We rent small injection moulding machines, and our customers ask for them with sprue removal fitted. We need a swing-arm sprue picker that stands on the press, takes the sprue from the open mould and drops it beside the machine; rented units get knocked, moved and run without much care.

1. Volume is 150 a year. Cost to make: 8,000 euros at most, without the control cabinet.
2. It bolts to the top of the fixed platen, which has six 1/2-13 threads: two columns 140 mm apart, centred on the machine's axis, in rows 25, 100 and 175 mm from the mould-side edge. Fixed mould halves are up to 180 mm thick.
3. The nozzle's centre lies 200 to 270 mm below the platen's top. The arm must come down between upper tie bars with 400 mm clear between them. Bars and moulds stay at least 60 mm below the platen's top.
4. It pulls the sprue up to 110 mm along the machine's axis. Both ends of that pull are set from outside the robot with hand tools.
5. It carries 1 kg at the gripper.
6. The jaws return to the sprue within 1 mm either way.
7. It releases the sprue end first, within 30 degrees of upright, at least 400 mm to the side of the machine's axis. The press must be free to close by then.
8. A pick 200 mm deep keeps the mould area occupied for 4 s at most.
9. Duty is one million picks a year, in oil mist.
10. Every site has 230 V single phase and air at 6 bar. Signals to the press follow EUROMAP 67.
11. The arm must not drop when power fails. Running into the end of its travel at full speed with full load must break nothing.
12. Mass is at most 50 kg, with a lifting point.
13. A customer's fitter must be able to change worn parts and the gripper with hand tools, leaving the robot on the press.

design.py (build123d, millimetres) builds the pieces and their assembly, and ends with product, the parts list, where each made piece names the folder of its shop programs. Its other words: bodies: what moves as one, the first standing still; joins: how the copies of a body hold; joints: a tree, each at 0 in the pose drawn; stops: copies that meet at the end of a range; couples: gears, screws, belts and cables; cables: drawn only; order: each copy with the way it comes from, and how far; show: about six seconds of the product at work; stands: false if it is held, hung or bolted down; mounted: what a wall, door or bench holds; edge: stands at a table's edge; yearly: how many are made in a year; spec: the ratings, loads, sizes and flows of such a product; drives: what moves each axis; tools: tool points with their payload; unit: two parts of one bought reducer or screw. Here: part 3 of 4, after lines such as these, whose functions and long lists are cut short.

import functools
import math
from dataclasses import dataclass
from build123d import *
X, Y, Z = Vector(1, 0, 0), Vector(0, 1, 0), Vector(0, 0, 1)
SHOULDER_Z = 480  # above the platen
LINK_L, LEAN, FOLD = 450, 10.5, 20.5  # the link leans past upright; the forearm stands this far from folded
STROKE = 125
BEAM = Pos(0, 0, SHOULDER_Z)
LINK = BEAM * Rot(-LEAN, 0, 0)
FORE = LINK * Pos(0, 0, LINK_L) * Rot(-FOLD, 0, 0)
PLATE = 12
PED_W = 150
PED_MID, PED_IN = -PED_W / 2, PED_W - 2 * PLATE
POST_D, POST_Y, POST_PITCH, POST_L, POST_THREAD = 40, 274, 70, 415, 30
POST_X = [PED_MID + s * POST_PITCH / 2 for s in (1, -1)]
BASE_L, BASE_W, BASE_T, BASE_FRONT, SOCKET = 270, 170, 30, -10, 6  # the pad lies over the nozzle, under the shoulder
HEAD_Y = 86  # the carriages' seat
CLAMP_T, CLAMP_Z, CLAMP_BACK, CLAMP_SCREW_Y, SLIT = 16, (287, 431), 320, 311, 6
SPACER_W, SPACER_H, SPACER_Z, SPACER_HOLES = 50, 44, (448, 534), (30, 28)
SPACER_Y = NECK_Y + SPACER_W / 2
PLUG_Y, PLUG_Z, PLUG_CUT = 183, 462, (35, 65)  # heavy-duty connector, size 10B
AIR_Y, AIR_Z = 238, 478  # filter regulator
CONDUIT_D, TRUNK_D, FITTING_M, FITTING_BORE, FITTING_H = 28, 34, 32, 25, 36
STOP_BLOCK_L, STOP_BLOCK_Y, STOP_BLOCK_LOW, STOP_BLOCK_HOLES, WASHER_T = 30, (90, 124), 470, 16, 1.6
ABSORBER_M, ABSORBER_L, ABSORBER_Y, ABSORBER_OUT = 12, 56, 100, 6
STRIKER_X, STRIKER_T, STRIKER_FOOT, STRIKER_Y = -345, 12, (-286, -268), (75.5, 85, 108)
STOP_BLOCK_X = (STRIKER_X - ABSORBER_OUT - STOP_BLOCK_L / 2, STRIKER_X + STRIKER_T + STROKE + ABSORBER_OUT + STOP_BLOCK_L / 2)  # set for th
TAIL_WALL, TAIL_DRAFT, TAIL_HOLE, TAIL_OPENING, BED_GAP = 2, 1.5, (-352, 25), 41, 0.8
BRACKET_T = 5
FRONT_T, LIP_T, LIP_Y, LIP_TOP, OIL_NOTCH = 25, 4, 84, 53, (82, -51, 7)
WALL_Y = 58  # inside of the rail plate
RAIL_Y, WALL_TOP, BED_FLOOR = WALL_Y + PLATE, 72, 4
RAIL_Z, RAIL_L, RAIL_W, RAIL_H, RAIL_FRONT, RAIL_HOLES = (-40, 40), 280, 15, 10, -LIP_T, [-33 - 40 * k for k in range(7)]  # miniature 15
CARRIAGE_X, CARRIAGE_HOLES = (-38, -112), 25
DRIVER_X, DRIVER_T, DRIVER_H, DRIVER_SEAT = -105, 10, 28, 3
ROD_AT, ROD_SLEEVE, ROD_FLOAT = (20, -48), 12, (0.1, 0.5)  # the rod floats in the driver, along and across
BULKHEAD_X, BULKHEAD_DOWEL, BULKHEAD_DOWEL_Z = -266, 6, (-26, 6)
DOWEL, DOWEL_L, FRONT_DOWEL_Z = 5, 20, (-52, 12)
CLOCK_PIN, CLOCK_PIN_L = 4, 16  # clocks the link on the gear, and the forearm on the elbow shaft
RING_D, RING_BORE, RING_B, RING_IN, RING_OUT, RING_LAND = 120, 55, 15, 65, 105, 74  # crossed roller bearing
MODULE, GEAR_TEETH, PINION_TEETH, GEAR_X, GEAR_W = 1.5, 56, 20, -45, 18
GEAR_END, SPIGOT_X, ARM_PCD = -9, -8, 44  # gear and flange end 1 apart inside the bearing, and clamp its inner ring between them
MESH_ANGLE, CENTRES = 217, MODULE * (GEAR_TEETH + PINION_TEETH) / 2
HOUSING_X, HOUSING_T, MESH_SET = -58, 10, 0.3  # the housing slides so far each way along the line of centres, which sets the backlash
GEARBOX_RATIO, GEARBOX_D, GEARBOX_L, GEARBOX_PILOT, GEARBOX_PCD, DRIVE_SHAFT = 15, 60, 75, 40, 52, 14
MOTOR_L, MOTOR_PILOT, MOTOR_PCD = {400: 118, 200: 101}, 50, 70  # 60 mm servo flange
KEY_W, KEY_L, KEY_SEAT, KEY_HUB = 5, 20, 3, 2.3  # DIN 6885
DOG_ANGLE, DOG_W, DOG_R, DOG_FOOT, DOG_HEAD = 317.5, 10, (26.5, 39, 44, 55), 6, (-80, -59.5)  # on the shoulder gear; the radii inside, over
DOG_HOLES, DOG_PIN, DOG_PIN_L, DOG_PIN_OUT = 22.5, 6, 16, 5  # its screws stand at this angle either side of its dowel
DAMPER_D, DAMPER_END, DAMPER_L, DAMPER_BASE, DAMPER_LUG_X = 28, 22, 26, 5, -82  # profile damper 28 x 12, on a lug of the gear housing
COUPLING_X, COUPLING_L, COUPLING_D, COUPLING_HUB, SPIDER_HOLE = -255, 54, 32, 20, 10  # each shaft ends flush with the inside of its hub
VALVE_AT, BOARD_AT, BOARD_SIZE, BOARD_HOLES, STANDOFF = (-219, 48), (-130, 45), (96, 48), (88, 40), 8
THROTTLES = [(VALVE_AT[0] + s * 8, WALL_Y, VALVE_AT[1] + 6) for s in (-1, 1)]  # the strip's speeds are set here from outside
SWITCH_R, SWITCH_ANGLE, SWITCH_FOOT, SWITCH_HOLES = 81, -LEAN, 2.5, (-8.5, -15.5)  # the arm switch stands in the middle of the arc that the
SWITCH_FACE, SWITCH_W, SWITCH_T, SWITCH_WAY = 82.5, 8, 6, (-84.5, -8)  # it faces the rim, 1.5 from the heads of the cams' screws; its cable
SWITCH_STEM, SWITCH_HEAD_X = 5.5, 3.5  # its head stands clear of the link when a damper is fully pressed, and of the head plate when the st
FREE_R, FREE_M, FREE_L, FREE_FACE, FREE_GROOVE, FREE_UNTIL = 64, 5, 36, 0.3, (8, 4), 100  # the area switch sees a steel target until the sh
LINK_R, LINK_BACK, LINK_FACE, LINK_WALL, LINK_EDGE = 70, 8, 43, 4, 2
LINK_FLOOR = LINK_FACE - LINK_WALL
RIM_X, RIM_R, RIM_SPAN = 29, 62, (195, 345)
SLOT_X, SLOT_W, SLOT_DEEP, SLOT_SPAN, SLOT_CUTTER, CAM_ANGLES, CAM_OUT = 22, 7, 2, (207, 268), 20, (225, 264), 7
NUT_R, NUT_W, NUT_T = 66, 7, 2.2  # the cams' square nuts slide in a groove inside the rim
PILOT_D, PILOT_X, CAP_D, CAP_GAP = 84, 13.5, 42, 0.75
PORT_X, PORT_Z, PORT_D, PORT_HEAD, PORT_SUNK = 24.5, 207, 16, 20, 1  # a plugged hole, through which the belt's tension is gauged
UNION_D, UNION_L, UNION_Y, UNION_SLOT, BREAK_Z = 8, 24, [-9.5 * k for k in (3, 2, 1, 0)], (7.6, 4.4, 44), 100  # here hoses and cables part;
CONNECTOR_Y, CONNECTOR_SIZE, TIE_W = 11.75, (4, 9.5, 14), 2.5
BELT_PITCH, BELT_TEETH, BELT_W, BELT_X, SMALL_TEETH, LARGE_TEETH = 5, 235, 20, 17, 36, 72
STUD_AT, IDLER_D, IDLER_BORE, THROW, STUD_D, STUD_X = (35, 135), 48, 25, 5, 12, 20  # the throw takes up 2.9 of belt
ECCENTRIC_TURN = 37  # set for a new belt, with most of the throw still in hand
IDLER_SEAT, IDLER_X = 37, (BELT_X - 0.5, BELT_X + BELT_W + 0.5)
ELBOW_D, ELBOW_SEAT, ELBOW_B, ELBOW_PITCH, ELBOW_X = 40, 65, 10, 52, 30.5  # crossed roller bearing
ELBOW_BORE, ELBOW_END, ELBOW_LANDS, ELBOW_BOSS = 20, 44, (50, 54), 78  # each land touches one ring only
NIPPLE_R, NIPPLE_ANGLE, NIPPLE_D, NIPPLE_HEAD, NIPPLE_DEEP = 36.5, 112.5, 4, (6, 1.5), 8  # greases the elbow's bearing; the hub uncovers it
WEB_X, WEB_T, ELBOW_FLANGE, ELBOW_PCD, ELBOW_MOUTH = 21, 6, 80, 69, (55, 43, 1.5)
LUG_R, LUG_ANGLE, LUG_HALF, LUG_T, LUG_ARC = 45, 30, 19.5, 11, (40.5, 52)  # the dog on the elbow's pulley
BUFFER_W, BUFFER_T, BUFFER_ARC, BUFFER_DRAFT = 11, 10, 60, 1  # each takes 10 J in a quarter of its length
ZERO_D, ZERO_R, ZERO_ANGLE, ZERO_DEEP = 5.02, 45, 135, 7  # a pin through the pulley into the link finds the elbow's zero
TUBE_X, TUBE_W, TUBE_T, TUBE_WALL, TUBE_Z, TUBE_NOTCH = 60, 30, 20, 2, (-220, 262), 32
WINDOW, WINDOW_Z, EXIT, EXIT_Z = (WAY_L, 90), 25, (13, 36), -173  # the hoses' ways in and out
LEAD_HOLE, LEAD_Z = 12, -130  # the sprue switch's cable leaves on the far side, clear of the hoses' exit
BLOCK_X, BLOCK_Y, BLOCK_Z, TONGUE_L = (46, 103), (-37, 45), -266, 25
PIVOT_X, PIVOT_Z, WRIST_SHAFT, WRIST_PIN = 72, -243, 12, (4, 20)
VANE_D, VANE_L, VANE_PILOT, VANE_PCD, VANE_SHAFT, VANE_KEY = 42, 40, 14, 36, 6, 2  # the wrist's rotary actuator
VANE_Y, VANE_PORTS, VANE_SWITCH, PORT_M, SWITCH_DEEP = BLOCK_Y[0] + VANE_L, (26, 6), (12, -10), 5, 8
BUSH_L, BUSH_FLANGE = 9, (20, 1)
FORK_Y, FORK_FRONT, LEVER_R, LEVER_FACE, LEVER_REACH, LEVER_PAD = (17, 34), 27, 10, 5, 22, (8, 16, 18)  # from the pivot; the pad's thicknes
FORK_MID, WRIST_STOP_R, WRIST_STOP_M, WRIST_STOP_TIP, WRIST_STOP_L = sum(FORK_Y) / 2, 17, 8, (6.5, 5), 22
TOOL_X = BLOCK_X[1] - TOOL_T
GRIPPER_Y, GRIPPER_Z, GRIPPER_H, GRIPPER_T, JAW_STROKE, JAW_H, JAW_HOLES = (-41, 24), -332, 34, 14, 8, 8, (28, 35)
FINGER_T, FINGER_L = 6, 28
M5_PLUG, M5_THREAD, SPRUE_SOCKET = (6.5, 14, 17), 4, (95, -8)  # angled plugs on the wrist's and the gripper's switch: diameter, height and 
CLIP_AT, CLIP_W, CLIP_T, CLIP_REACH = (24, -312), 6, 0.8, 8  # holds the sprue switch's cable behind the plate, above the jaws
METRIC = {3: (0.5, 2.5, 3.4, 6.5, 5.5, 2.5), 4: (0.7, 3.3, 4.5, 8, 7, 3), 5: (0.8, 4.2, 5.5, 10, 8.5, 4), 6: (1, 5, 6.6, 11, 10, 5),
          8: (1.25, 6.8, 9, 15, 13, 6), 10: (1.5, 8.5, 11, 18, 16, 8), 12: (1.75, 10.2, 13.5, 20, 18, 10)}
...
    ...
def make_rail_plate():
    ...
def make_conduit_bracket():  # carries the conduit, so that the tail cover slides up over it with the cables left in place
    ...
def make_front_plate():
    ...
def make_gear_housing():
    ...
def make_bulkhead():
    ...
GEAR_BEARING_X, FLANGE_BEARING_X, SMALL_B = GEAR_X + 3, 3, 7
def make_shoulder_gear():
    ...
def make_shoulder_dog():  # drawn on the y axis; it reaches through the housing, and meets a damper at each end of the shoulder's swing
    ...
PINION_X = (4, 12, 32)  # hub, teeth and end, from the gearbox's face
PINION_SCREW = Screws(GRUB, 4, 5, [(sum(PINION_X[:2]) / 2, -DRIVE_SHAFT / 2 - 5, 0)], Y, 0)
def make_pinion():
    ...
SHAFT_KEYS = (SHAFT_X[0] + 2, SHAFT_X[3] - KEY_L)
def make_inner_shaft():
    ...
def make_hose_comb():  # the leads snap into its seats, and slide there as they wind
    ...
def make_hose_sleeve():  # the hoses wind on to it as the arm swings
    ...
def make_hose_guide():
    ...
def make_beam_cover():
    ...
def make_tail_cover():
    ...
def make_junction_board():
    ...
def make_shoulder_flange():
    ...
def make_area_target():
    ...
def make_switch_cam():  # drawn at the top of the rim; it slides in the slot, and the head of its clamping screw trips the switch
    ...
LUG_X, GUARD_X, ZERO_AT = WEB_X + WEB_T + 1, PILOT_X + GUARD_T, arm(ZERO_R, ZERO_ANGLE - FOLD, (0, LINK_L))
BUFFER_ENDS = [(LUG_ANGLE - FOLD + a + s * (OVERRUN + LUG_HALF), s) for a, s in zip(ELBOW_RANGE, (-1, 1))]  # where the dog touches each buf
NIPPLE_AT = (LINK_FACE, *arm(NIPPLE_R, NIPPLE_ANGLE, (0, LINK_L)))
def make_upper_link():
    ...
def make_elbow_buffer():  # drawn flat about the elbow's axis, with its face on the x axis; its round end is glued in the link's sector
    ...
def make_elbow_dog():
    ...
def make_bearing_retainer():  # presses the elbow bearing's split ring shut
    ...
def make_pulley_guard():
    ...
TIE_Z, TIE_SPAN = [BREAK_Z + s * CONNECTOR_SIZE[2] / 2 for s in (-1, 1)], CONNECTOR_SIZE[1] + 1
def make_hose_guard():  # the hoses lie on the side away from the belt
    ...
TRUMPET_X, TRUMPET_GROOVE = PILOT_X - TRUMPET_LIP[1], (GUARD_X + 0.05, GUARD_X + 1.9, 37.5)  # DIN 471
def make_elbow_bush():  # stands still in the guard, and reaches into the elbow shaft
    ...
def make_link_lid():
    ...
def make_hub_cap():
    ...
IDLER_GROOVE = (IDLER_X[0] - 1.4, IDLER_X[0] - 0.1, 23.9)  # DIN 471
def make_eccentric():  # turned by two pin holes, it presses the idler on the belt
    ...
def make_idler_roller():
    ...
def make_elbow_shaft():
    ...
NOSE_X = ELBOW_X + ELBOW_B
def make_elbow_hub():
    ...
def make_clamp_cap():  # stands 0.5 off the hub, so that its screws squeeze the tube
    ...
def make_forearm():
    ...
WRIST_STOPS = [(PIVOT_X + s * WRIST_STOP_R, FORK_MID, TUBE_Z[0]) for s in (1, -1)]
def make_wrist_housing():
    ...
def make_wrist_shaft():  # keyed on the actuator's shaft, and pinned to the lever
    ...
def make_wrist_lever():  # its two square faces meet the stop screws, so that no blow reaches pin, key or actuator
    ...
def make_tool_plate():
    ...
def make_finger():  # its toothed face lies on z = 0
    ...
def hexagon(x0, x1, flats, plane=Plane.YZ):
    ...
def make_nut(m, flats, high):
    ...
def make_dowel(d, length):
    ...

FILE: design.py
def make_bearing_ring(bore, outside, width, inner):
    split = bore + 0.33 * (outside - bore)
    return sleeve(0, width, split, bore, Axis.Z) if inner else sleeve(0, width, outside, split + 0.4, Axis.Z)


def make_circlip(groove, free, thick):
    with BuildPart() as ring:
        add(sleeve(0, thick, max(groove, free), min(groove, free)))
        add(block((0, thick), (-2.5, 2.5), (-groove, 0)), mode=Mode.SUBTRACT)
    return ring.part


def make_key(width, length):
    with BuildPart() as key:
        with BuildSketch(Plane.XZ):
            with Locations((length / 2, 0)):
                SlotOverall(length, width)
        extrude(amount=-width)
    return key.part


def make_pull_dowel():
    with BuildPart() as pin:
        add(make_dowel(BULKHEAD_DOWEL, DOWEL_L))
        drill([(0, 0, DOWEL_L)], -Z, 4, 6)
    return pin.part


def make_spring_pin():  # drawn pressed into its hole, about its middle
    d, half = WRIST_PIN[0], WRIST_PIN[1] / 2
    with BuildPart() as pin:
        add(spun([(-half, 0.6 * d), (-half, 0.8 * d), (0.75 - half, d), (half - 0.75, d), (half, 0.8 * d), (half, 0.6 * d)], Axis.Z))
        add(block((0, d), (-0.25, 0.25), (-half, half)), mode=Mode.SUBTRACT)
    return pin.part


def make_cam_nut():  # drawn at the top of the rim, drawn up against its groove
    top = NUT_R - 0.1
    with BuildPart() as nut:
        add(block((SLOT_X - NUT_W / 2, SLOT_X + NUT_W / 2), (-NUT_W / 2, NUT_W / 2), (top - NUT_T, top)))
        drill([(SLOT_X, 0, top)], -Z, 4, NUT_T)
    return nut.part


def make_hole_plug():  # its head seats on z = 0
    wall = LINK_WALL - PORT_SUNK
    with BuildPart() as plug:
        add(spun([(1.5, 0), (1.5, PORT_HEAD - 1), (1, PORT_HEAD), (0, PORT_HEAD), (0, PORT_D - 0.1), (-wall, PORT_D - 0.1), (-wall - 0.4, PORT_D + 0.7), (-9, PORT_D - 1.1), (-9, PORT_D - 2.3), (0, PORT_D - 2.3), (0, 0)], Axis.Z))
        with Locations((0, 0, -5)):
            with PolarLocations(PORT_D / 2, 6):
                Box(PORT_D / 2, 1.8, 8.4, mode=Mode.SUBTRACT)
    return plug.part


def make_connector_tie():  # round one half of the connector and through the guard
    top, half = PILOT_X - CONNECTOR_SIZE[0], TIE_SPAN / 2
    with BuildPart() as tie:
        add(block((top - 1, GUARD_X + 1), (-half - 0.5, half + 0.5), (-TIE_W / 2, TIE_W / 2)))
        add(block((top, GUARD_X), (0.5 - half, half - 0.5), (-TIE_W, TIE_W)), mode=Mode.SUBTRACT)
        add(block((top - 0.5, PILOT_X), (half + 0.5, half + 4), (-2.25, 2.25)))
    return tie.part


def make_connector_half():  # about its middle
    thick, wide, long = CONNECTOR_SIZE
    return block((PILOT_X - thick, PILOT_X), (-wide / 2, wide / 2), (-long / 2, long / 2))


UNION_X = PILOT_X - math.sqrt(UNION_D ** 2 - UNION_SLOT[0] ** 2) / 2


def make_hose_union():  # about its middle, with a release ring at each end
    end = [(UNION_L / 2 - 2.5, UNION_D), (UNION_L / 2 - 2.5, 5.5), (UNION_L / 2 - 1, 5.5), (UNION_L / 2 - 1, UNION_D), (UNION_L / 2, UNION_D), (UNION_L / 2, 2.5)]
    return spun([*end, *[(-a, d) for a, d in end[::-1]]], Axis.Z)


def make_switch_plug():  # its nut begins at z = 0; its cable leaves along +x
    d, high, reach = M5_PLUG
    with BuildPart() as plug:
        add(sleeve(0, high, d, axis=Axis.Z))
        with Locations((0, 0, high - d / 2)):
            add(spun([(0, 0), (0, d - 0.6), (reach / 2, d - 0.6), (reach, 4), (reach, 0)]))
        drill([(0, 0, 0)], Z, 5, M5_THREAD)
    return plug.part


CLIP_EYE = (TOOL_X - CLIP_T - 1.5, CLIP_AT[1] + CLIP_REACH)


def make_cable_clip():
    with BuildPart() as clip:
        with BuildSketch(Plane.XZ.offset(-CLIP_AT[0])):
            with Locations((TOOL_X, CLIP_EYE[1])):
                Rectangle(2 * CLIP_T, CLIP_REACH + 2.8, align=Align.MAX)
            with Locations(CLIP_EYE):
                Circle(CLIP_T + 1.5)
                Circle(1.5, mode=Mode.SUBTRACT)
        extrude(amount=CLIP_W / 2, both=True)
        CLIP_SCREW.clear()
    return clip.part


def make_grease_nipple():  # its face at z = 0
    head, high = NIPPLE_HEAD
    return spun([(0, head - 1.5), (0, head), (-high, head), (-high, NIPPLE_D), (-4.5, NIPPLE_D), (-5, NIPPLE_D - 0.5), (-5, 1.5), (-high, 1.5)], Axis.Z)


def make_lead_grommet():  # the wall lies under z = 0
    bore, rim = LEAD_HOLE - 4, LEAD_HOLE + 3.9
    return spun([(2, bore), (2, rim), (0, rim), (0, LEAD_HOLE), (-TUBE_WALL, LEAD_HOLE), (-TUBE_WALL, rim), (-TUBE_WALL - 2, rim), (-TUBE_WALL - 2, bore)], Axis.Z)


def make_grommet(size):  # lines an opening in the forearm's wall
    with BuildPart() as grommet:
        with BuildSketch():
            RectangleRounded(*size, 5.5)
            RectangleRounded(size[0] - 1.6, size[1] - 1.6, 4.7, mode=Mode.SUBTRACT)
        extrude(amount=TUBE_WALL)
    return grommet.part


def make_rail():
    with BuildPart() as rail:
        add(block((RAIL_FRONT - RAIL_L, RAIL_FRONT), (RAIL_Y, RAIL_Y + RAIL_H), (-RAIL_W / 2, RAIL_W / 2)))
        for s in (-1, 1):  # ball tracks
            add(block((-2 * RAIL_L, 0), (RAIL_Y + 5.5, RAIL_Y + 8), sorted((s * 6.3, s * RAIL_W))), mode=Mode.SUBTRACT)
        sink([(x, RAIL_Y + RAIL_H, 0) for x in RAIL_HOLES], -Y, [(0, 6), (4.5, 6), (4.5, 3.5), (RAIL_H, 3.5)])
    return rail.part


CARRIAGE_TAPS = [(s * CARRIAGE_HOLES / 2, HEAD_Y, t * CARRIAGE_HOLES / 2) for s in (-1, 1) for t in (-1, 1)]


def make_carriage():
    with BuildPart() as carriage:
        add(block((-21.7, 21.7), (RAIL_Y + 4, HEAD_Y), (-16, 16)))
        add(block((-29.4, 29.4), (RAIL_Y + 4, HEAD_Y - 0.5), (-15.7, 15.7)))
        add(block((-30, 30), (RAIL_Y, RAIL_Y + RAIL_H + 0.05), (-RAIL_W / 2 - 0.05, RAIL_W / 2 + 0.05)), mode=Mode.SUBTRACT)
        for s in (-1, 1):
            add(block((-29.4, 29.4), (RAIL_Y + 5.55, RAIL_Y + 7.95), sorted((s * 6.35, s * 8))))
        drill(CARRIAGE_TAPS, -Y, 3, 4.5)
    return carriage.part


CYLINDER_L, ROD_OUT = 194, STROKE + 2
CYLINDER_PORTS = [(-9, -15, 0), (9 - CYLINDER_L, -15, 0)]
SENSOR_X, SENSOR_Y = (-171, -31), (14, 20)  # along the barrel, as far as the piston's magnet runs


def make_cylinder_barrel():  # ISO 6432, bore 25; x = 0 at the shoulder behind its nose
    with BuildPart() as barrel:
        add(spun([(-CYLINDER_L, 0), (-CYLINDER_L, 30), (17 - CYLINDER_L, 30), (17 - CYLINDER_L, 26.5), (-17, 26.5), (-17, 30), (0, 30), (0, 22), (22, 22), (22, 10.1), (-17, 10.1), (-17, 25), (17 - CYLINDER_L, 25), (17 - CYLINDER_L, 0)]))
        drill(CYLINDER_PORTS, Y, 9.73, 7)
    return barrel.part


def make_cylinder_rod():  # drawn fully in
    return spun([(-175, 0), (-175, 24.9), (-149, 24.9), (-149, 10), (49, 10), (50, 8), (50, 0)])


def make_stroke_sensor():
    return block(SENSOR_X, SENSOR_Y, (-4, 4))


def make_sensor_clip():  # its jaws spring over the barrel, and are 0.3 closer than it
    with BuildPart() as clip:
        add(sleeve(-4, 4, 2 * SENSOR_Y[0], 26.2))
        add(block((-4, 4), (SENSOR_Y[0] - 0.7, SENSOR_Y[0]), (-4, 4)))
        add(block((-4, 4), (-20, -8), (-20, 20)), mode=Mode.SUBTRACT)
    return clip.part


def make_air_fitting():  # seated on z = 0
    with BuildPart() as fitting:
        add(spun([(-6, 0), (-6, 9.73), (0, 9.73), (0, 11.8), (16.5, 11.8), (16.5, 9), (18, 9), (18, 11.8), (19, 11.8), (19, 0)], Axis.Z))
        add(hexagon(0, 5, 13, Plane.XY))
    return fitting.part


def make_shock_absorber():  # its tip at x = 0, pushed in to its fixed stop
    return spun([(0, 0), (0, ABSORBER_M - 2), (4, ABSORBER_M - 2), (4, ABSORBER_M), (ABSORBER_L, ABSORBER_M), (ABSORBER_L, 0)])


def make_elbow_ring(inner):
    side, middle = (ELBOW_D, ELBOW_PITCH - 0.1) if inner else (ELBOW_SEAT, ELBOW_PITCH + 0.1)
    centre = ELBOW_X + ELBOW_B / 2
    groove = [] if inner else [(centre + 1, side), (centre, side - 1.5), (centre - 1, side)]  # the grease reaches the rollers from here
    return spun([(ELBOW_X, side), (ELBOW_X, middle), (ELBOW_X + 2.3, middle), (centre, middle + 5.4), (NOSE_X - 2.3, middle), (NOSE_X, middle), (NOSE_X, side), *groove])


RING_TAPS = circle_of(-RING_B, RING_IN, RING_ANGLES)


def make_roller_ring(inner):
    with BuildPart() as ring:
        if inner:
            add(spun([(-RING_B, RING_BORE), (-RING_B, 80), (-RING_B / 2, 88), (0, 80), (0, RING_BORE)]))
            drill(RING_TAPS, X, GEAR_SCREWS.m, RING_B)
        else:
            add(spun([(-RING_B, RING_D), (-RING_B, 80.2), (-RING_B / 2, 88.2), (0, 80.2), (0, RING_D)]))
            sink(RING_SCREWS.at(-5.4), -X, [(0, 9.5), (5.4, 9.5), (5.4, 5.5), (RING_B, 5.5)])
    return ring.part

def motor_flange(x0, x1, corner=6):
    with BuildSketch(across(x0)) as square:
        Rectangle(GEARBOX_D, GEARBOX_D)
        chamfer(square.vertices(), corner)
    extrude(square.sketch, amount=x1 - x0)


def make_gearbox_housing():  # x = 0 at its mounting face
    with BuildPart() as housing:
        add(spun([(-52, 0), (-52, GEARBOX_D), (0, GEARBOX_D), (0, GEARBOX_PILOT - 0.02), (3, GEARBOX_PILOT - 0.02), (3, 0)]))
        motor_flange(-GEARBOX_L, -52)
        sink([(3, 0, 0)], -X, [(0, 17.1), (8, 17.1), (8, 40.1), (43, 40.1), (43, 24.1), (56, 24.1), (56, 40), (GEARBOX_L - 1, 40), (GEARBOX_L - 1, MOTOR_PILOT), (GEARBOX_L + 3, MOTOR_PILOT)])
        drill(COLLAR_SCREW.spots, Z, 8, GEARBOX_D)  # the key reaches the collar here
        drill(circle_of(0, GEARBOX_PCD, CORNERS), -X, 5, 10)
        drill(circle_of(-GEARBOX_L, MOTOR_PCD, CORNERS), X, 4, 11)
    return housing.part


GEARBOX_KEY = 9


def make_gearbox_output():
    with BuildPart() as shaft:
        add(spun([(-30, 0), (-30, 40), (-5.1, 40), (-5.1, 17), (PINION_X[0], 17), (PINION_X[0], DRIVE_SHAFT), (30.5, DRIVE_SHAFT), (31, DRIVE_SHAFT - 1), (31, 0)]))
        key_seat(GEARBOX_KEY, GEARBOX_KEY + KEY_L, DRIVE_SHAFT)
    return shaft.part


def slit_collar(row, xs):
    add(block(xs, (-20, 0), (-0.75, 0.75)), mode=Mode.SUBTRACT)
    drill(row.spots, Z, METRIC[row.m][3] - 0.5, 20)
    row.clear()
    row.thread(10)


def make_gearbox_input():  # sun gear, with the collar that clamps the motor's shaft
    with BuildPart() as sun:
        add(spun([(-30.1, 0), (-30.1, 30), (-39.9, 30), (-39.9, 24), (-56, 24), (-56, 34), (-70, 34), (-70, DRIVE_SHAFT), (-44, DRIVE_SHAFT), (-44, 0)]))
        slit_collar(COLLAR_SCREW, (-70, -48))
    return sun.part


def motor_sockets(watts):
    """Where the power and the encoder cable plug in, both toward the rear."""
    return [(-48, -14, 37), (12 - MOTOR_L[watts], 9, 36)]


def make_motor_case(watts):  # x = 0 at its flange
    long = MOTOR_L[watts]
    with BuildPart() as case:
        motor_flange(-7, 0)
        motor_flange(-long, -7, 18)
        add(sleeve(0, 3, MOTOR_PILOT - 0.02))
        sink([(3, 0, 0)], -X, [(0, DRIVE_SHAFT + 0.1), (15, DRIVE_SHAFT + 0.1), (15, 34.1), (long - 45, 34.1)])
        drill(circle_of(0, MOTOR_PCD, CORNERS), -X, 4.5, 7)
        for x, y, z in motor_sockets(watts):
            add(block((x, x + 24), (y - 7, y + 7), (25, z + 6)))
    return case.part


def make_motor_rotor(watts):
    return spun([(48.1 - MOTOR_L[watts], 0), (48.1 - MOTOR_L[watts], 34), (-12.1, 34), (-12.1, DRIVE_SHAFT), (30, DRIVE_SHAFT), (30, 0)])


def make_coupling():
    hubs = [(x, x + COUPLING_HUB) for x in (COUPLING_X, COUPLING_X + COUPLING_L - COUPLING_HUB)]
    with BuildPart() as coupling:
        for xs in hubs:
            add(sleeve(*xs, COUPLING_D, DRIVE_SHAFT))
            key_slot(*xs, DRIVE_SHAFT)
            slit_collar(COUPLING_SCREWS, xs)
        add(sleeve(hubs[0][1], hubs[1][0], COUPLING_D - 2, SPIDER_HOLE))  # the jaws and the spider between them
    return coupling.part


def make_shoulder_damper():  # seated on z = 0; a hollow barrel, whose screw goes in through its face
    end, mouth, hole = DAMPER_END / 2, 5.5, METRIC[DAMPER_SCREWS[0].m][2] / 2
    with BuildPart() as damper:
        with BuildSketch(Plane.XZ):
            with BuildLine():
                Polyline((mouth, DAMPER_BASE), (hole, DAMPER_BASE), (hole, 0), (end, 0))
                ThreePointArc((end, 0), (DAMPER_D / 2, DAMPER_L / 2), (end, DAMPER_L))
                Line((end, DAMPER_L), (mouth, DAMPER_L))
                ThreePointArc((mouth, DAMPER_L), (mouth + 3, (DAMPER_L + DAMPER_BASE) / 2), (mouth, DAMPER_BASE))
            make_face()
        revolve()
    return damper.part


def make_earth_washer():
    return sleeve(0, EARTH_STACK[0], 10, 5.3, Axis.Z)


LUG_END, LUG_TUBE = 15.75, 4.8


def make_earth_lug():  # its wire leaves along +x
    with BuildPart() as lug:
        with BuildSketch():
            Circle(4.25)
            Rectangle(9, LUG_TUBE, align=(Align.MIN, Align.CENTER))
            Circle(2.65, mode=Mode.SUBTRACT)
        extrude(amount=EARTH_STACK[1])
        with Locations((0, 0, LUG_TUBE / 2)):
            add(sleeve(LUG_END - 7.5, LUG_END, LUG_TUBE))
    return lug.part


def make_stop_washer():
    return sleeve(0, WASHER_T, 12, 6.4, Axis.Z)


def make_standoff():
    return sleeve(0, STANDOFF, 6, 3.2, Axis.Z)


def make_pulley_spacer():
    return sleeve(FLANGE_BEARING_X + SMALL_B, BELT_X - 1.5, 19, 15)


def make_rod_sleeve():
    return sleeve(DRIVER_X, DRIVER_X + DRIVER_T + ROD_FLOAT[0], ROD_SLEEVE, 10.1)


def make_wrist_bush():  # its flange seats on z = 0
    rim, thick = BUSH_FLANGE
    return spun([(thick, WRIST_SHAFT), (thick, rim), (0, rim), (0, VANE_PILOT), (thick + 0.8 - BUSH_L, VANE_PILOT), (thick - BUSH_L, VANE_PILOT - 0.8), (thick - BUSH_L, WRIST_SHAFT)], Axis.Z)


VANE_TAPS = [(0, s * VANE_PCD / 2, 0) for s in (-1, 1)]
VANE_INLETS, VANE_SENSOR = [(-VANE_L, s * VANE_PORTS[0] / 2, VANE_PORTS[1]) for s in (1, -1)], (-VANE_L, -VANE_SWITCH[0], VANE_SWITCH[1])


def make_wrist_actuator():  # x = 0 at its mounting face
    with BuildPart() as case:
        add(spun([(-VANE_L, 0), (-VANE_L, VANE_D), (0, VANE_D), (0, VANE_PILOT - 0.02), (3, VANE_PILOT - 0.02), (3, VANE_SHAFT + 0.1), (-9, VANE_SHAFT + 0.1), (-9, 34.1), (9 - VANE_L, 34.1), (9 - VANE_L, 0)]))
        drill(VANE_TAPS, -X, VANE_SCREWS.m, 8)
        drill(VANE_INLETS, X, PORT_M, 5)
        drill([VANE_SENSOR], X, 5, SWITCH_DEEP + 0.6)
    return case.part


def make_wrist_vane():  # with the key in its shaft
    with BuildPart() as rotor:
        add(spun([(9.1 - VANE_L, 0), (9.1 - VANE_L, 34), (-9.1, 34), (-9.1, VANE_SHAFT), (13.5, VANE_SHAFT), (14, VANE_SHAFT - 1), (14, 0)]))
        add(block((4.5, 13), (0, VANE_SHAFT / 2 + 0.8), (-VANE_KEY / 2, VANE_KEY / 2)))
    return rotor.part


def make_wrist_stop():  # its polyurethane tip stands on z = 0
    tip, high = WRIST_STOP_TIP
    with BuildPart() as screw:
        add(spun([(0, 0), (0, tip), (high, tip), (high, WRIST_STOP_M), (high + WRIST_STOP_L, WRIST_STOP_M), (high + WRIST_STOP_L, 0)], Axis.Z))
        add(hexagon(high + WRIST_STOP_L - 4, high + WRIST_STOP_L, 4, Plane.XY), mode=Mode.SUBTRACT)
    return screw.part


def make_area_switch():  # its face at x = 0
    return sleeve(-FREE_L, 0, FREE_M)


def make_wrist_switch():  # seated on z = 0
    return spun([(-SWITCH_DEEP, 0), (-SWITCH_DEEP, 5), (0, 5), (0, 8), (2.5, 8), (2.5, 5), (12, 5), (12, 0)], Axis.Z)


def pitch_radius(teeth):
    return teeth * BELT_PITCH / 2 / math.pi


@functools.cache
def belt_path():
    """The pitch line, anticlockwise, as (centre, signed radius, angle in, sweep, straight after) for the small pulley, the idler and the large pulley."""
    wheels = [((0, 0), pitch_radius(SMALL_TEETH)), (IDLER_AT, -IDLER_D / 2 - 1.2), ((0, LINK_L), pitch_radius(LARGE_TEETH))]
    runs = []
    for (a, ra), (b, rb) in zip(wheels, wheels[1:] + wheels[:1]):
        far = math.dist(a, b)
        runs.append((math.degrees(math.atan2(b[1] - a[1], b[0] - a[0]) - math.asin((rb - ra) / far)) - 90, math.sqrt(far ** 2 - (rb - ra) ** 2)))
    return [(c, r, runs[k - 1][0], (runs[k][0] - runs[k - 1][0]) % 360 - 360 * (r < 0), runs[k][1]) for k, (c, r) in enumerate(wheels)]


def belt_point(s, out):
    """The point s along the pitch line and so far outside it."""
    while True:
        for centre, r, start, sweep, straight in belt_path():
            wrap = r * math.radians(sweep)
            if s < wrap + straight:
                angle = start + math.degrees(min(s, wrap) / r)
                return arm(max(s - wrap, 0), angle + 90, arm(r + out, angle, centre))
            s -= wrap + straight


BELT_STEP = sum(r * math.radians(sweep) + straight for _, r, _, sweep, straight in belt_path()) / BELT_TEETH


def make_belt():
    tooth = [(-1.5, -0.6), (-0.8, -2.3), (0.8, -2.3), (1.5, -0.6)]
    back = []
    for centre, r, start, sweep, straight in belt_path():
        wrap = [arm(r + 1.2, start + sweep * t, centre) for t in (0, 0.5, 1)]
        back += [Edge.make_three_point_arc(*wrap), Edge.make_line(wrap[2], arm(straight, start + sweep + 90, wrap[2]))]
    with BuildPart() as belt:
        with BuildSketch(across(BELT_X)):
            add(Face(Wire(back), [Wire.make_polygon([belt_point((k + 0.5) * BELT_STEP + u, out) for k in range(BELT_TEETH) for u, out in tooth])]))
        extrude(amount=BELT_W)
    return belt.part


def pulley_teeth(teeth, centre, turned, x0, x1):
    """The toothed drum, in step with the belt."""
    r = pitch_radius(teeth)
    spots = [belt_point((k + 0.5) * BELT_STEP, 0) for k in range(BELT_TEETH)]
    seated = [p for p in spots if abs(math.dist(p, centre) - r) < 1e-4]
    y, z = seated[len(seated) // 2]
    first = math.degrees(math.atan2(z - centre[1], y - centre[0])) + turned
    groove = [(-1.7, -0.62), (-1, -2.6), (1, -2.6), (1.7, -0.62)]
    with BuildSketch(across(x0)) as drum:
        Polygon(*[arm(r + out, first + 360 * k / teeth + math.degrees(u / r)) for k in range(teeth) for u, out in groove], align=None)
    extrude(drum.sketch, amount=x1 - x0)


def make_drive_pulley():
    x0, x1 = BELT_X - 0.5, BELT_X + BELT_W + 0.5
    with BuildPart() as pulley:
        pulley_teeth(SMALL_TEETH, (0, 0), 0, x0, x1)
        for x in (x0 - 1, x1):
            add(sleeve(x, x + 1, 62))
        drill([(0, 0, 0)], X, 15, LINK_FACE)
        key_slot(0, LINK_FACE, 15)
    return pulley.part


def make_elbow_pulley():  # a stock toothed blank, which its supplier bores, drills and taps to this drawing
    with BuildPart() as pulley:
        pulley_teeth(LARGE_TEETH, (0, LINK_L), FOLD, BELT_X - 1, BELT_X + BELT_W + 1)
        sink([(0, 0, 0)], X, [(0, ELBOW_FLANGE), (WEB_X, ELBOW_FLANGE), (WEB_X, 58), (WEB_X + WEB_T, 58), (WEB_X + WEB_T, 2 * LUG_ARC[1] + 0.4), (LINK_FACE, 2 * LUG_ARC[1] + 0.4)])
        PULLEY_SCREWS.thread(WEB_T)
        LUG_SCREWS.thread(11)
        drill([(WEB_X + WEB_T, *arm(ZERO_R, ZERO_ANGLE))], -X, ZERO_D, 11)
    return pulley.part


def make_air_elbow(m, body, high, reach):  # seated on z = 0; its tube goes in from +x
    with BuildPart() as elbow:
        add(sleeve(-0.75 * m if m < 6 else -6, 0, m, axis=Axis.Z))
        add(hexagon(0, 3, max(m + 3, body - 2), Plane.XY))
        add(sleeve(3, high + body / 2, body, axis=Axis.Z))
        with Locations((0, 0, high)):
            add(spun([(0, 0), (0, body - 0.6), (reach - 2, body - 0.6), (reach - 2, body - 2.5), (reach - 1, body - 2.5), (reach - 1, body - 1), (reach, body - 1), (reach, 0)]))
    return elbow.part


def make_conduit_fitting(d, high):  # seated on z = 0
    return spun([(-12, FITTING_BORE), (-12, FITTING_M), (0, FITTING_M), (0, d + 11), (8, d + 11), (8, d + 8), (high - 8, d + 8), (high - 8, d + 10), (high, d + 10), (high, d + 0.5), (12, d + 0.5), (12, FITTING_BORE)], Axis.Z)


def make_socket_housing():
    with BuildPart() as housing:
        add(block((-PED_W - 4, -PED_W), (PLUG_Y - 21.5, PLUG_Y + 21.5), (PLUG_Z - 46.5, PLUG_Z + 46.5)))
        add(block((-PED_W - 12, -PED_W - 4), (PLUG_Y - 21.5, PLUG_Y + 21.5), (PLUG_Z - 36, PLUG_Z + 36)))
        PLUG_SCREWS.clear()
    return housing.part


TRUNK_AT = (-PED_W - 33, PLUG_Y, PLUG_Z - 36)


def make_plug_hood():
    with BuildPart() as hood:
        add(block((-PED_W - 58, -PED_W - 12), (PLUG_Y - 21.5, PLUG_Y + 21.5), (PLUG_Z - 36, PLUG_Z + 36)))
        fillet(hood.edges().filter_by(Axis.X), 5)
        drill([TRUNK_AT], Z, FITTING_M, 14)
    return hood.part


def make_filter_regulator():
    with BuildPart() as unit:
        add(block((-PED_W - 42, -PED_W), (AIR_Y - 21, AIR_Y + 21), (AIR_Z - 18, AIR_Z + 18)))
        fillet(unit.edges().filter_by(Axis.X), 3)
        with Locations((-PED_W - 22, AIR_Y, AIR_Z)):  # bowl, drain and knob
            add(spun([(-80, 0), (-80, 8), (-72, 8), (-64, 32), (-18, 34), (18, 34), (28, 34), (28, 28), (48, 27), (48, 0)], Axis.Z))
        with Locations((0, AIR_Y, AIR_Z)):  # outlet, through the plate
            add(sleeve(-PED_W, PLATE - PED_W + 2, 12))
        add(block((-PED_W - 40, -PED_W - 4), (AIR_Y + 21, AIR_Y + 51), (AIR_Z - 16, AIR_Z + 16)))  # soft-start valve
        drill([(-PED_W - 22, AIR_Y + 51, AIR_Z)], -Y, 13.16, 8)  # G1/4 inlet
        AIR_SCREWS.clear()
    return unit.part


VALVE_PORTS = [(VALVE_AT[0] + 12 * k, WALL_Y - 36, VALVE_AT[1] + z) for k in (-1, 0, 1) for z in (-6, -16)]


def make_valve_manifold():
    x, z = VALVE_AT
    with BuildPart() as manifold:
        add(block((x - 30, x + 30), (WALL_Y - 16, WALL_Y), (z - 24, z + 22)))
        for k in (-1, 0, 1):
            add(block((x + 12 * k - 5, x + 12 * k + 5), (WALL_Y - 32, WALL_Y - 16), (z - 22, z + 22)))
        with Locations(*[facing(p, Y) for p in VALVE_PORTS]):
            add(sleeve(0, 4, 8, axis=Axis.Z))
        with Locations(*[facing(p, Y) for p in THROTTLES]):  # the slotted needles stand in the rail plate
            add(sleeve(0, 8, 6, axis=Axis.Z))
            add(block((-3, 3), (-0.4, 0.4), (6.5, 8)), mode=Mode.SUBTRACT)
        VALVE_SCREWS.clear()
    return manifold.part


def make_arm_switch():  # drawn on the y axis
    half = SWITCH_W / 2
    with BuildPart() as switch:
        add(block((0, SWITCH_FOOT), (SWITCH_R - half, SWITCH_R + half), (SWITCH_HOLES[1] - half, half)))
        add(block((0, SWITCH_STEM), (SWITCH_R - half, SWITCH_R + half), (-half, half)))
        add(block((SWITCH_HEAD_X, RIM_X - 1), (SWITCH_FACE, SWITCH_FACE + SWITCH_T), (-half, half)))
        drill([(0, SWITCH_R, u) for u in SWITCH_HOLES], X, METRIC[SWITCH_SCREWS.m][2], SWITCH_FOOT)
    return switch.part


GRIPPER_PORTS = [(TOOL_X - GRIPPER_T / 2, GRIPPER_Y[0], GRIPPER_Z + z) for z in (-9, 1)]
SPRUE_AT = (*SPRUE_SOCKET, GRIPPER_Z + GRIPPER_H / 2)


def make_gripper_body():
    x0 = TOOL_X - GRIPPER_T
    with BuildPart() as body:
        add(block((x0, TOOL_X), GRIPPER_Y, (GRIPPER_Z - GRIPPER_H / 2, GRIPPER_Z + GRIPPER_H / 2)))
        for xs, ys in (((FINGER_T - 2, GRIPPER_T - 0.9), (-8.05, -3.95)), ((FINGER_T - 0.05, GRIPPER_T - 1.95), (-4, 0))):  # the jaws' T slot
            add(block([x0 + v for v in xs], [GRIPPER_Y[1] + v for v in ys], (GRIPPER_Z - JAW_STROKE - JAW_H, GRIPPER_Z + JAW_STROKE + JAW_H)), mode=Mode.SUBTRACT)
        with Locations(SPRUE_AT):  # the sprue switch's socket
            add(sleeve(0, M5_THREAD, 5, axis=Axis.Z))
        drill(GRIPPER_PORTS, Y, 3, 4)
        GRIPPER_SCREWS.thread(8)
        drill([(x0 + 7, y, GRIPPER_Z - GRIPPER_H / 2) for y in (-24, -11)], Z, 3, 5)
    return body.part


def make_gripper_jaw():
    x0, y0 = TOOL_X - GRIPPER_T, GRIPPER_Y[1]
    with BuildPart() as jaw:
        add(block((x0 + FINGER_T, TOOL_X - 2), (y0 - 4, y0 + 15), (-JAW_H / 2, JAW_H / 2)))
        add(block((x0 + FINGER_T - 1.95, TOOL_X - 0.95), (y0 - 8, y0 - 4), (-JAW_H / 2, JAW_H / 2)))
        drill([(x0, y, 0) for y in JAW_HOLES], X, 3, GRIPPER_T)
    return jaw.part


# ==== Places

WORLD, ALONG_X = Pos(), Rot(0, 90, 0)
TO_Y = Rot(0, 0, 90)  # lays a piece's x along y
SHOULDER_DRIVE, ELBOW_DRIVE = BEAM * Pos(HOUSING_X, *PINION_AT), BEAM * Pos(BULKHEAD_X, 0, 0)
PINION = SHOULDER_DRIVE * Rot(MESH_ANGLE + 180 + ((MESH_ANGLE + LEAN) % (360 / GEAR_TEETH) * GEAR_TEETH + 180) / PINION_TEETH, 0, 0)
MOTOR, CYLINDER = Pos(-GEARBOX_L, 0, 0), BEAM * Pos(BULKHEAD_X, *ROD_AT)
ELBOW, WRIST = LINK * Pos(0, 0, LINK_L), FORE * Pos(PIVOT_X, 0, PIVOT_Z)
VANE = WRIST * Pos(0, VANE_Y, 0) * TO_Y
BOARD = BEAM * Plane((BOARD_AT[0], WALL_Y - STANDOFF, BOARD_AT[1]), x_dir=X, z_dir=-Y).location
TAIL_FITTING, NECK_FITTING = BEAM * Pos(*TAIL_HOLE, WALL_TOP + BRACKET_T), Pos(PED_MID, SPACER_Y, SPACER_Z[1] + SPACER_H / 2)
ABSORBERS = [Pos(STRIKER_X, ABSORBER_Y, SHOULDER_Z) * Rot(0, 0, 180), Pos(STRIKER_X + STRIKER_T + STROKE, ABSORBER_Y, SHOULDER_Z)]
WRIST_ELBOWS = [VANE * Plane(p, x_dir=Z, z_dir=-X).location for p in VANE_INLETS]
DOG, DAMPERS = LINK * Rot(DOG_ANGLE, 0, 0), [BEAM * facing(row.at(DAMPER_BASE)[0], -row.way) for row in DAMPER_SCREWS]
BUFFERS = [ELBOW * Rot(a, 0, 0) * across(LINK_FLOOR - BUFFER_T / 2).location * Rot(90 - 90 * s, 0, 0) for a, s in BUFFER_ENDS]
SWITCH_PLUGS = [FORE * Plane((PIVOT_X + VANE_SWITCH[0], BLOCK_Y[0] - 12 + M5_THREAD, PIVOT_Z + VANE_SWITCH[1]), x_dir=X + Z, z_dir=-Y).location, FORE * Plane(SPRUE_AT, x_dir=Y, z_dir=Z).location]
IDLER, IDLER_BEARING_X = LINK * Pos(0, *IDLER_AT), (IDLER_X[0], IDLER_X[1] - SMALL_B)
EARTHS = [Plane(row.at(row.grip)[0], x_dir=wire, z_dir=-row.way).location for row, wire in zip(EARTH_SCREWS, (-Y, -X))]
GRIPPER_LEADS = [(2 * Z - 3 * X).normalized(), Z]
GRIPPER_ELBOWS = [FORE * Plane(p, x_dir=way, z_dir=-Y).location for p, way in zip(GRIPPER_PORTS, GRIPPER_LEADS)]

SCREWS = {
    "Post screw": (WORLD, POST_SCREWS), "Spacer screw": (WORLD, *SPACER_SCREWS), "Web screw": (WORLD, *WEB_SCREWS), "Clamp screw": (WORLD, *CLAMP_SCREWS),
    "Lock screw": (WORLD, *LOCK_SCREWS), "Pinch screw": (WORLD, PINCH_SCREWS), "Panel screw": (WORLD, PANEL_SCREWS), "Head screw": (WORLD, HEAD_SCREWS),
    "Carriage screw": (WORLD, CARRIAGE_SCREWS), "Driver screw": (WORLD, DRIVER_SCREWS), "Socket screw": (WORLD, PLUG_SCREWS), "Regulator screw": (WORLD, AIR_SCREWS),
    "Post cap screw": (WORLD, POST_CAP_SCREWS), "Arc screw": (WORLD, *ARC_SCREWS), "Stop bar screw": (WORLD, STOP_BAR_SCREWS), "Stop block screw": (WORLD, STOP_BLOCK_SCREWS),
    "Striker screw": (BEAM, STRIKER_SCREWS), "Comb screw": (BEAM, COMB_SCREWS), "Sleeve screw": (BEAM, SLEEVE_SCREW),
    "Earth screw": (WORLD, *EARTH_SCREWS), "Bracket screw": (BEAM, BRACKET_SCREWS), "Rail screw": (BEAM, RAIL_SCREWS), "Bed screw": (BEAM, BED_SCREWS), "Nose screw": (BEAM, NOSE_SCREWS), "Front screw": (BEAM, FRONT_SCREWS),
    "Bulkhead screw": (BEAM, BULKHEAD_SCREWS), "Ring screw": (BEAM, RING_SCREWS), "Housing screw": (BEAM, HOUSING_SCREWS), "Grease plug": (BEAM, GREASE_SCREW),
    "Shoulder gearbox screw": (BEAM, GEARBOX_SCREWS[0]), "Elbow gearbox screw": (BEAM, GEARBOX_SCREWS[1]), "Motor screw": (BEAM, *MOTOR_SCREWS),
    "Cover screw": (BEAM, *COVER_SCREWS), "Tail screw": (BEAM, *TAIL_SCREWS), "Valve screw": (BEAM, VALVE_SCREWS), "Board screw": (BEAM, BOARD_SCREWS),
    "Switch screw": (BEAM, SWITCH_SCREWS), "Pinion screw": (PINION, PINION_SCREW),
    "Shoulder collar screw": (SHOULDER_DRIVE, COLLAR_SCREW), "Elbow collar screw": (ELBOW_DRIVE, COLLAR_SCREW), "Coupling screw": (LINK, COUPLING_SCREWS),
    "Gear screw": (LINK, GEAR_SCREWS), "Flange screw": (LINK, FLANGE_SCREWS), "Lid screw": (LINK, LID_SCREWS), "Cap screw": (LINK, CAP_SCREW),
    "Arm screw": (LINK, ARM_SCREWS), "Pulley guard screw": (LINK, PULLEY_GUARD_SCREWS), "Hose guard screw": (LINK, GUARD_SCREWS), "Retainer screw": (LINK, RETAINER_SCREWS),
    "Idler screw": (LINK, IDLER_SCREW), "Cam screw": (LINK, *CAM_SCREWS),
    "Pulley screw": (FORE, PULLEY_SCREWS), "Hub screw": (FORE, HUB_SCREWS), "Tube screw": (FORE, TUBE_SCREWS), "Tongue screw with thread lock": (FORE, TONGUE_SCREWS),
    "Actuator screw": (FORE, VANE_SCREWS), "Tool screw": (FORE, TOOL_SCREWS), "Gripper screw": (FORE, GRIPPER_SCREWS),
    "Guide screw": (BEAM, GUIDE_SCREW), "Damper screw": (BEAM, *DAMPER_SCREWS), "Shoulder dog screw": (DOG, DOG_SCREWS), "Target screw": (LINK, TARGET_SCREWS),
    "Elbow dog screw": (FORE, LUG_SCREWS), "Clip screw": (FORE, CLIP_SCREW), "Finger screw": (FORE, *FINGER_SCREWS)}


def screws(name):
    frame, *rows = SCREWS[name]
    return [copy for row in rows for copy in row.copies(frame)]


if __name__ == "__main__":
    post, clamp, spacer, rail, carriage, cam, finger, jaw = make_post(), make_post_clamp(), make_spacer(), make_rail(), make_carriage(), make_switch_cam(), make_finger(), make_gripper_jaw()
    gearbox, output, sun, key = make_gearbox_housing(), make_gearbox_output(), make_gearbox_input(), make_key(KEY_W, KEY_L)
    thin_nut, absorber, fitting = make_nut(10, 16, 5), make_shock_absorber(), make_conduit_fitting(CONDUIT_D, FITTING_H)
    stop_block, dowel, clock_pin = make_stop_block(), make_dowel(DOWEL, DOWEL_L), make_dowel(CLOCK_PIN, CLOCK_PIN_L)
    buffer, connector_half = make_elbow_buffer(), make_connector_half()
    assembly = Compound(children=[
        WORLD * make_base_plate(),  # Base plate
        *[Pos(x, POST_Y, BASE_T - SOCKET) * post for x in POST_X],  # Post
        WORLD * make_front_side_plate(),  # Front side plate

        WORLD * make_rear_side_plate(),  # Rear side plate
        WORLD * make_web_plate(),  # Web plate
        WORLD * make_post_cap(),  # Post cap
        *[Pos(0, 0, z - CLAMP_Z[0]) * clamp for z in CLAMP_Z],  # Post clamp
        *[Pos(0, 0, z - SPACER_Z[0]) * spacer for z in SPACER_Z],  # Spacer
        WORLD * make_head_plate(),  # Head plate
        WORLD * make_inner_panel(),  # Inner panel
        WORLD * make_outer_panel(),  # Outer panel
        WORLD * make_rear_panel(),  # Rear panel
        BEAM * make_driver(),  # Driver
        *[BEAM * Pos(x, 0, z) * carriage for z in RAIL_Z for x in CARRIAGE_X],  # Carriage
        CYLINDER * Pos(ROD_OUT, 0, 0) * make_cylinder_rod(),  # Cylinder rod
        *[BEAM * Pos(x, *ROD_AT) * ALONG_X * thin_nut for x in (DRIVER_X - 5, DRIVER_X + DRIVER_T + ROD_FLOAT[0])],  # Rod nut
        BEAM * Pos(0, *ROD_AT) * make_rod_sleeve(),  # Rod sleeve
        WORLD * make_stop_bar(),  # Stop bar
        *[Pos(x - STOP_BLOCK_X[0], 0, 0) * stop_block for x in STOP_BLOCK_X],  # Stop block
        *[Pos(s) * make_stop_washer() for s in STOP_BLOCK_SCREWS.at(WASHER_T)],  # Stop washer
        *[place * absorber for place in ABSORBERS],  # Shock absorber
        *[place * Pos(ABSORBER_OUT + STOP_BLOCK_L, 0, 0) * ALONG_X * make_nut(ABSORBER_M, 18, 6) for place in ABSORBERS],  # Absorber nut
        WORLD * make_socket_housing(),  # Socket housing
        WORLD * make_plug_hood(),  # Plug hood
        facing(TRUNK_AT, -Z) * make_conduit_fitting(TRUNK_D, 46),  # Trunk fitting
        WORLD * make_filter_regulator(),  # Filter regulator
        *[place * fitting for place in (NECK_FITTING, TAIL_FITTING)],  # Conduit fitting
        TAIL_FITTING * Pos(0, 0, -BRACKET_T - 6) * make_nut(FITTING_M, 38, 6),  # Fitting nut
        BEAM * make_conduit_bracket(),  # Conduit bracket
        *[place * make_earth_washer() for place in EARTHS],  # Earth washer
        *[place * Pos(0, 0, EARTH_STACK[0]) * make_earth_lug() for place in EARTHS],  # Earth lug
        BEAM * make_bed(),  # Bed
        BEAM * make_rail_plate(),  # Rail plate
        BEAM * make_front_plate(),  # Front plate
        BEAM * make_gear_housing(),  # Gear housing
        BEAM * make_bulkhead(),  # Bulkhead
        BEAM * make_striker(),  # Striker
        BEAM * make_hose_comb(),  # Hose comb
        BEAM * make_hose_sleeve(),  # Hose sleeve
        BEAM * make_hose_guide(),  # Hose guide
        *[place * make_shoulder_damper() for place in DAMPERS],  # Shoulder damper
        BEAM * make_beam_cover(),  # Beam cover
        BEAM * make_tail_cover(),  # Tail cover
        *[BEAM * Pos(0, 0, z) * rail for z in RAIL_Z],  # Rail
        *[BEAM * Pos(-FRONT_T - DOWEL_L / 2, *at) * ALONG_X * dowel for at in HOUSING_DOWELS],  # Housing dowel
        *[BEAM * Pos(x - DOWEL_L / 2, y, z) * ALONG_X * dowel for x, y, z in FRONT_DOWELS],  # Front dowel
        *[BEAM * facing((x, RAIL_Y - DOWEL_L, z), Y) * make_pull_dowel() for x, _, z in BULKHEAD_DOWELS],  # Bulkhead dowel
        BEAM * make_roller_ring(False),  # Shoulder bearing outer ring
        LINK * make_roller_ring(True),  # Shoulder bearing inner ring
        *[place * gearbox for place in (SHOULDER_DRIVE, ELBOW_DRIVE)],  # Gearbox housing
        *[place * output for place in (PINION, LINK * Pos(BULKHEAD_X, 0, 0))],  # Gearbox output
        *[place * sun for place in (SHOULDER_DRIVE, ELBOW_DRIVE)],  # Gearbox input
        SHOULDER_DRIVE * MOTOR * make_motor_case(400),  # Shoulder motor
        SHOULDER_DRIVE * MOTOR * make_motor_rotor(400),  # Shoulder rotor
        ELBOW_DRIVE * MOTOR * make_motor_case(200),  # Elbow motor
        ELBOW_DRIVE * MOTOR * make_motor_rotor(200),  # Elbow rotor
        PINION * make_pinion(),  # Pinion
        *[place * Pos(GEARBOX_KEY, DRIVE_SHAFT / 2 - KEY_SEAT, 0) * key for place in (PINION, LINK * Pos(BULKHEAD_X, 0, 0))],  # Gearbox key
        *[LINK * Pos(x, d / 2 - KEY_SEAT, 0) * key for x, d in zip(SHAFT_KEYS, (DRIVE_SHAFT, 15))],  # Shaft key
        LINK * make_coupling(),  # Coupling
        LINK * make_inner_shaft(),  # Inner shaft
        CYLINDER * make_cylinder_barrel(),  # Cylinder barrel
        CYLINDER * Pos(PLATE, 0, 0) * ALONG_X * make_nut(22, 27, 8),  # Nose nut
        CYLINDER * make_stroke_sensor(),  # Stroke sensor
        *[CYLINDER * Pos(x, 0, 0) * make_sensor_clip() for x in (SENSOR_X[0] + 10, SENSOR_X[1] - 10)],  # Sensor clip
        *[CYLINDER * facing(p, -Y) * make_air_fitting() for p in CYLINDER_PORTS],  # Cylinder fitting
        BEAM * make_valve_manifold(),  # Valve manifold
        BOARD * make_junction_board(),  # Junction board
        *[BEAM * facing(spot, Y) * make_standoff() for spot in BOARD_SCREWS.at(1.6)],  # Board spacer
        BEAM * Rot(SWITCH_ANGLE, 0, 0) * make_arm_switch(),  # Arm switch
        BEAM * Pos(FREE_FACE, 0, FREE_R) * make_area_switch(),  # Area switch
        BEAM * facing((-FRONT_T, 0, FREE_R), -X) * make_nut(FREE_M, 8, 2.5),  # Area switch nut
        LINK * make_shoulder_gear(),  # Shoulder gear
        DOG * make_shoulder_dog(),  # Shoulder dog
        DOG * Pos(GEAR_X - DOG_PIN_OUT, RING_IN / 2, 0) * ALONG_X * make_dowel(DOG_PIN, DOG_PIN_L),  # Dog pin
        LINK * Pos(GEAR_BEARING_X, 0, 0) * ALONG_X * make_bearing_ring(17, 30, SMALL_B, False),  # Gear bearing outer ring
        LINK * Pos(GEAR_BEARING_X, 0, 0) * ALONG_X * make_bearing_ring(17, 30, SMALL_B, True),  # Gear bearing inner ring
        LINK * Pos(GEAR_BEARING_X - 1.2, 0, 0) * make_circlip(31.4, 26, 1.2),  # Gear circlip
        LINK * make_shoulder_flange(),  # Shoulder flange
        LINK * Pos(SPIGOT_X - CLOCK_PIN_L / 2, *ARM_PIN) * ALONG_X * clock_pin,  # Arm pin
        LINK * make_area_target(),  # Area target
        LINK * make_pulley_guard(),  # Pulley guard
        LINK * Pos(FLANGE_BEARING_X, 0, 0) * ALONG_X * make_bearing_ring(15, 28, SMALL_B, False),  # Flange bearing outer ring
        LINK * Pos(FLANGE_BEARING_X, 0, 0) * ALONG_X * make_bearing_ring(15, 28, SMALL_B, True),  # Flange bearing inner ring
        LINK * Pos(FLANGE_BEARING_X - 1.2, 0, 0) * make_circlip(29.4, 24.2, 1.2),  # Flange circlip
        *[LINK * Rot(a - 90, 0, 0) * cam for a in CAM_ANGLES],  # Switch cam
        *[LINK * Rot(a - 90, 0, 0) * make_cam_nut() for a in CAM_ANGLES],  # Cam nut
        LINK * make_upper_link(),  # Upper link
        LINK * make_link_lid(),  # Link lid
        LINK * make_hose_guard(),  # Hose guard
        ELBOW * make_elbow_bush(),  # Elbow bush
        ELBOW * Pos(TRUMPET_GROOVE[1] - 1.75, 0, 0) * make_circlip(TRUMPET_GROOVE[2], 46, 1.75),  # Bush circlip
        *[LINK * Pos(UNION_X, y, BREAK_Z) * make_hose_union() for y in UNION_Y],  # Hose union
        *[LINK * Pos(0, CONNECTOR_Y, z) * connector_half for z in TIE_Z],  # Arm connector
        *[LINK * Pos(0, CONNECTOR_Y, z) * make_connector_tie() for z in TIE_Z],  # Connector tie
        *[place * buffer for place in BUFFERS],  # Elbow buffer
        LINK * facing(NIPPLE_AT, X) * make_grease_nipple(),  # Grease nipple
        LINK * facing((PORT_X, PORT_SUNK - LINK_R, PORT_Z), -Y) * make_hole_plug(),  # Hole plug
        LINK * make_pulley_spacer(),  # Pulley spacer
        LINK * make_drive_pulley(),  # Drive pulley
        LINK * make_hub_cap(),  # Hub cap
        LINK * make_belt(),  # Belt
        IDLER * Rot(ECCENTRIC_TURN, 0, 0) * make_eccentric(),  # Eccentric
        IDLER * make_idler_roller(),  # Idler roller
        *[IDLER * Pos(x, 0, 0) * ALONG_X * make_bearing_ring(IDLER_BORE, IDLER_SEAT, SMALL_B, False) for x in IDLER_BEARING_X],  # Idler bearing outer ring
        *[IDLER * Pos(x, 0, 0) * ALONG_X * make_bearing_ring(IDLER_BORE, IDLER_SEAT, SMALL_B, True) for x in IDLER_BEARING_X],  # Idler bearing inner ring
        IDLER * Pos(IDLER_GROOVE[1] - 1.2, 0, 0) * make_circlip(IDLER_GROOVE[2], 29, 1.2),  # Idler circlip
        ELBOW * make_elbow_ring(False),  # Elbow bearing outer ring
        FORE * make_elbow_ring(True),  # Elbow bearing inner ring
        LINK * make_bearing_retainer(),  # Bearing retainer
        FORE * make_elbow_shaft(),  # Elbow shaft
        FORE * make_elbow_pulley(),  # Elbow pulley
        FORE * make_elbow_dog(),  # Elbow dog
        FORE * Pos(ELBOW_END - CLOCK_PIN_L / 2, *HUB_PIN) * ALONG_X * clock_pin,  # Hub pin
        FORE * make_elbow_hub(),  # Elbow hub
        FORE * make_clamp_cap(),  # Clamp cap
        FORE * make_forearm(),  # Forearm
        FORE * across(TUBE_X).location * Pos(0, WINDOW_Z) * make_grommet(WINDOW),  # Window grommet
        FORE * Plane.XZ.offset(TUBE_W / 2 - TUBE_WALL).location * Pos(TUBE_X + TUBE_T / 2, EXIT_Z) * make_grommet(EXIT),  # Exit grommet
        FORE * facing((TUBE_X + TUBE_T / 2, TUBE_W / 2, LEAD_Z), Y) * make_lead_grommet(),  # Lead grommet
        FORE * make_wrist_housing(),  # Wrist housing
        VANE * make_wrist_actuator(),  # Wrist actuator
        VANE * make_wrist_vane(),  # Wrist vane
        VANE * make_wrist_shaft(),  # Wrist shaft
        *[WRIST * facing((0, y, 0), way) * make_wrist_bush() for y, way in zip(FORK_Y, (Y, -Y))],  # Wrist bush
        WRIST * Pos(0, FORK_MID, 0) * make_spring_pin(),  # Wrist pin
        *[FORE * Pos(x, y, PIVOT_Z + LEVER_FACE) * make_wrist_stop() for x, y, _ in WRIST_STOPS],  # Wrist stop
        *[FORE * Pos(s) * make_nut(WRIST_STOP_M, 13, 4) for s in WRIST_STOPS],  # Wrist stop nut
        *[place * make_air_elbow(PORT_M, 9, 9, 15) for place in WRIST_ELBOWS],  # Wrist throttle
        VANE * facing(VANE_SENSOR, -X) * make_wrist_switch(),  # Wrist switch
        FORE * make_wrist_lever(),  # Wrist lever
        FORE * make_tool_plate(),  # Tool plate
        FORE * make_gripper_body(),  # Gripper body
        *[FORE * Pos(0, 0, GRIPPER_Z + s * (JAW_STROKE + JAW_H / 2)) * jaw for s in (1, -1)],  # Gripper jaw
        *[FORE * Pos(TOOL_X - GRIPPER_T + FINGER_T / 2, 0, GRIPPER_Z + s * JAW_STROKE) * Rot(0, 90 - 90 * s, 0) * finger for s in (1, -1)],  # Finger
        *[place * make_air_elbow(3, 8, 7, 11) for place in GRIPPER_ELBOWS],  # Gripper elbow
        *[place * make_switch_plug() for place in SWITCH_PLUGS],  # Switch plug
        FORE * make_cable_clip(),  # Cable clip
        *screws("Post screw"),  # Post screw
        *screws("Spacer screw"),  # Spacer screw
        *screws("Web screw"),  # Web screw
        *screws("Clamp screw"),  # Clamp screw
        *screws("Lock screw"),  # Lock screw
        *screws("Pinch screw"),  # Pinch screw
        *screws("Panel screw"),  # Panel screw
        *screws("Head screw"),  # Head screw
        *screws("Carriage screw"),  # Carriage screw
        *screws("Driver screw"),  # Driver screw
        *screws("Socket screw"),  # Socket screw
        *screws("Regulator screw"),  # Regulator screw
        *screws("Post cap screw"),  # Post cap screw
        *screws("Arc screw"),  # Arc screw
        *screws("Stop bar screw"),  # Stop bar screw
        *screws("Stop block screw"),  # Stop block screw
        *screws("Striker screw"),  # Striker screw
        *screws("Comb screw"),  # Comb screw
        *screws("Sleeve screw"),  # Sleeve screw
        *screws("Earth screw"),  # Earth screw
        *screws("Bracket screw"),  # Bracket screw
        *screws("Rail screw"),  # Rail screw
        *screws("Bed screw"),  # Bed screw
        *screws("Nose screw"),  # Nose screw
        *screws("Front screw"),  # Front screw
        *screws("Bulkhead screw"),  # Bulkhead screw
        *screws("Ring screw"),  # Ring screw
        *screws("Housing screw"),  # Housing screw
        *screws("Grease plug"),  # Grease plug
        *screws("Shoulder gearbox screw"),  # Shoulder gearbox screw
        *screws("Elbow gearbox screw"),  # Elbow gearbox screw
        *screws("Motor screw"),  # Motor screw
        *screws("Cover screw"),  # Cover screw
        *screws("Tail screw"),  # Tail screw
        *screws("Valve screw"),  # Valve screw
        *screws("Board screw"),  # Board screw
        *screws("Switch screw"),  # Switch screw
        *screws("Pinion screw"),  # Pinion screw
        *screws("Shoulder collar screw"),  # Shoulder collar screw
        *screws("Elbow collar screw"),  # Elbow collar screw
        *screws("Coupling screw"),  # Coupling screw
        *screws("Gear screw"),  # Gear screw
        *screws("Flange screw"),  # Flange screw
        *screws("Lid screw"),  # Lid screw
        *screws("Cap screw"),  # Cap screw
        *screws("Arm screw"),  # Arm screw
        *screws("Pulley guard screw"),  # Pulley guard screw
        *screws("Hose guard screw"),  # Hose guard screw
        *screws("Retainer screw"),  # Retainer screw
        *screws("Idler screw"),  # Idler screw
        *screws("Cam screw"),  # Cam screw
        *screws("Pulley screw"),  # Pulley screw
        *screws("Hub screw"),  # Hub screw
        *screws("Tube screw"),  # Tube screw
        *screws("Tongue screw with thread lock"),  # Tongue screw with thread lock
        *screws("Actuator screw"),  # Actuator screw
        *screws("Tool screw"),  # Tool screw
        *screws("Gripper screw"),  # Gripper screw
        *screws("Guide screw"),  # Guide screw
        *screws("Damper screw"),  # Damper screw
        *screws("Shoulder dog screw"),  # Shoulder dog screw
        *screws("Target screw"),  # Target screw
        *screws("Elbow dog screw"),  # Elbow dog screw
        *screws("Clip screw"),  # Clip screw
        *screws("Finger screw"),  # Finger screw
    ])
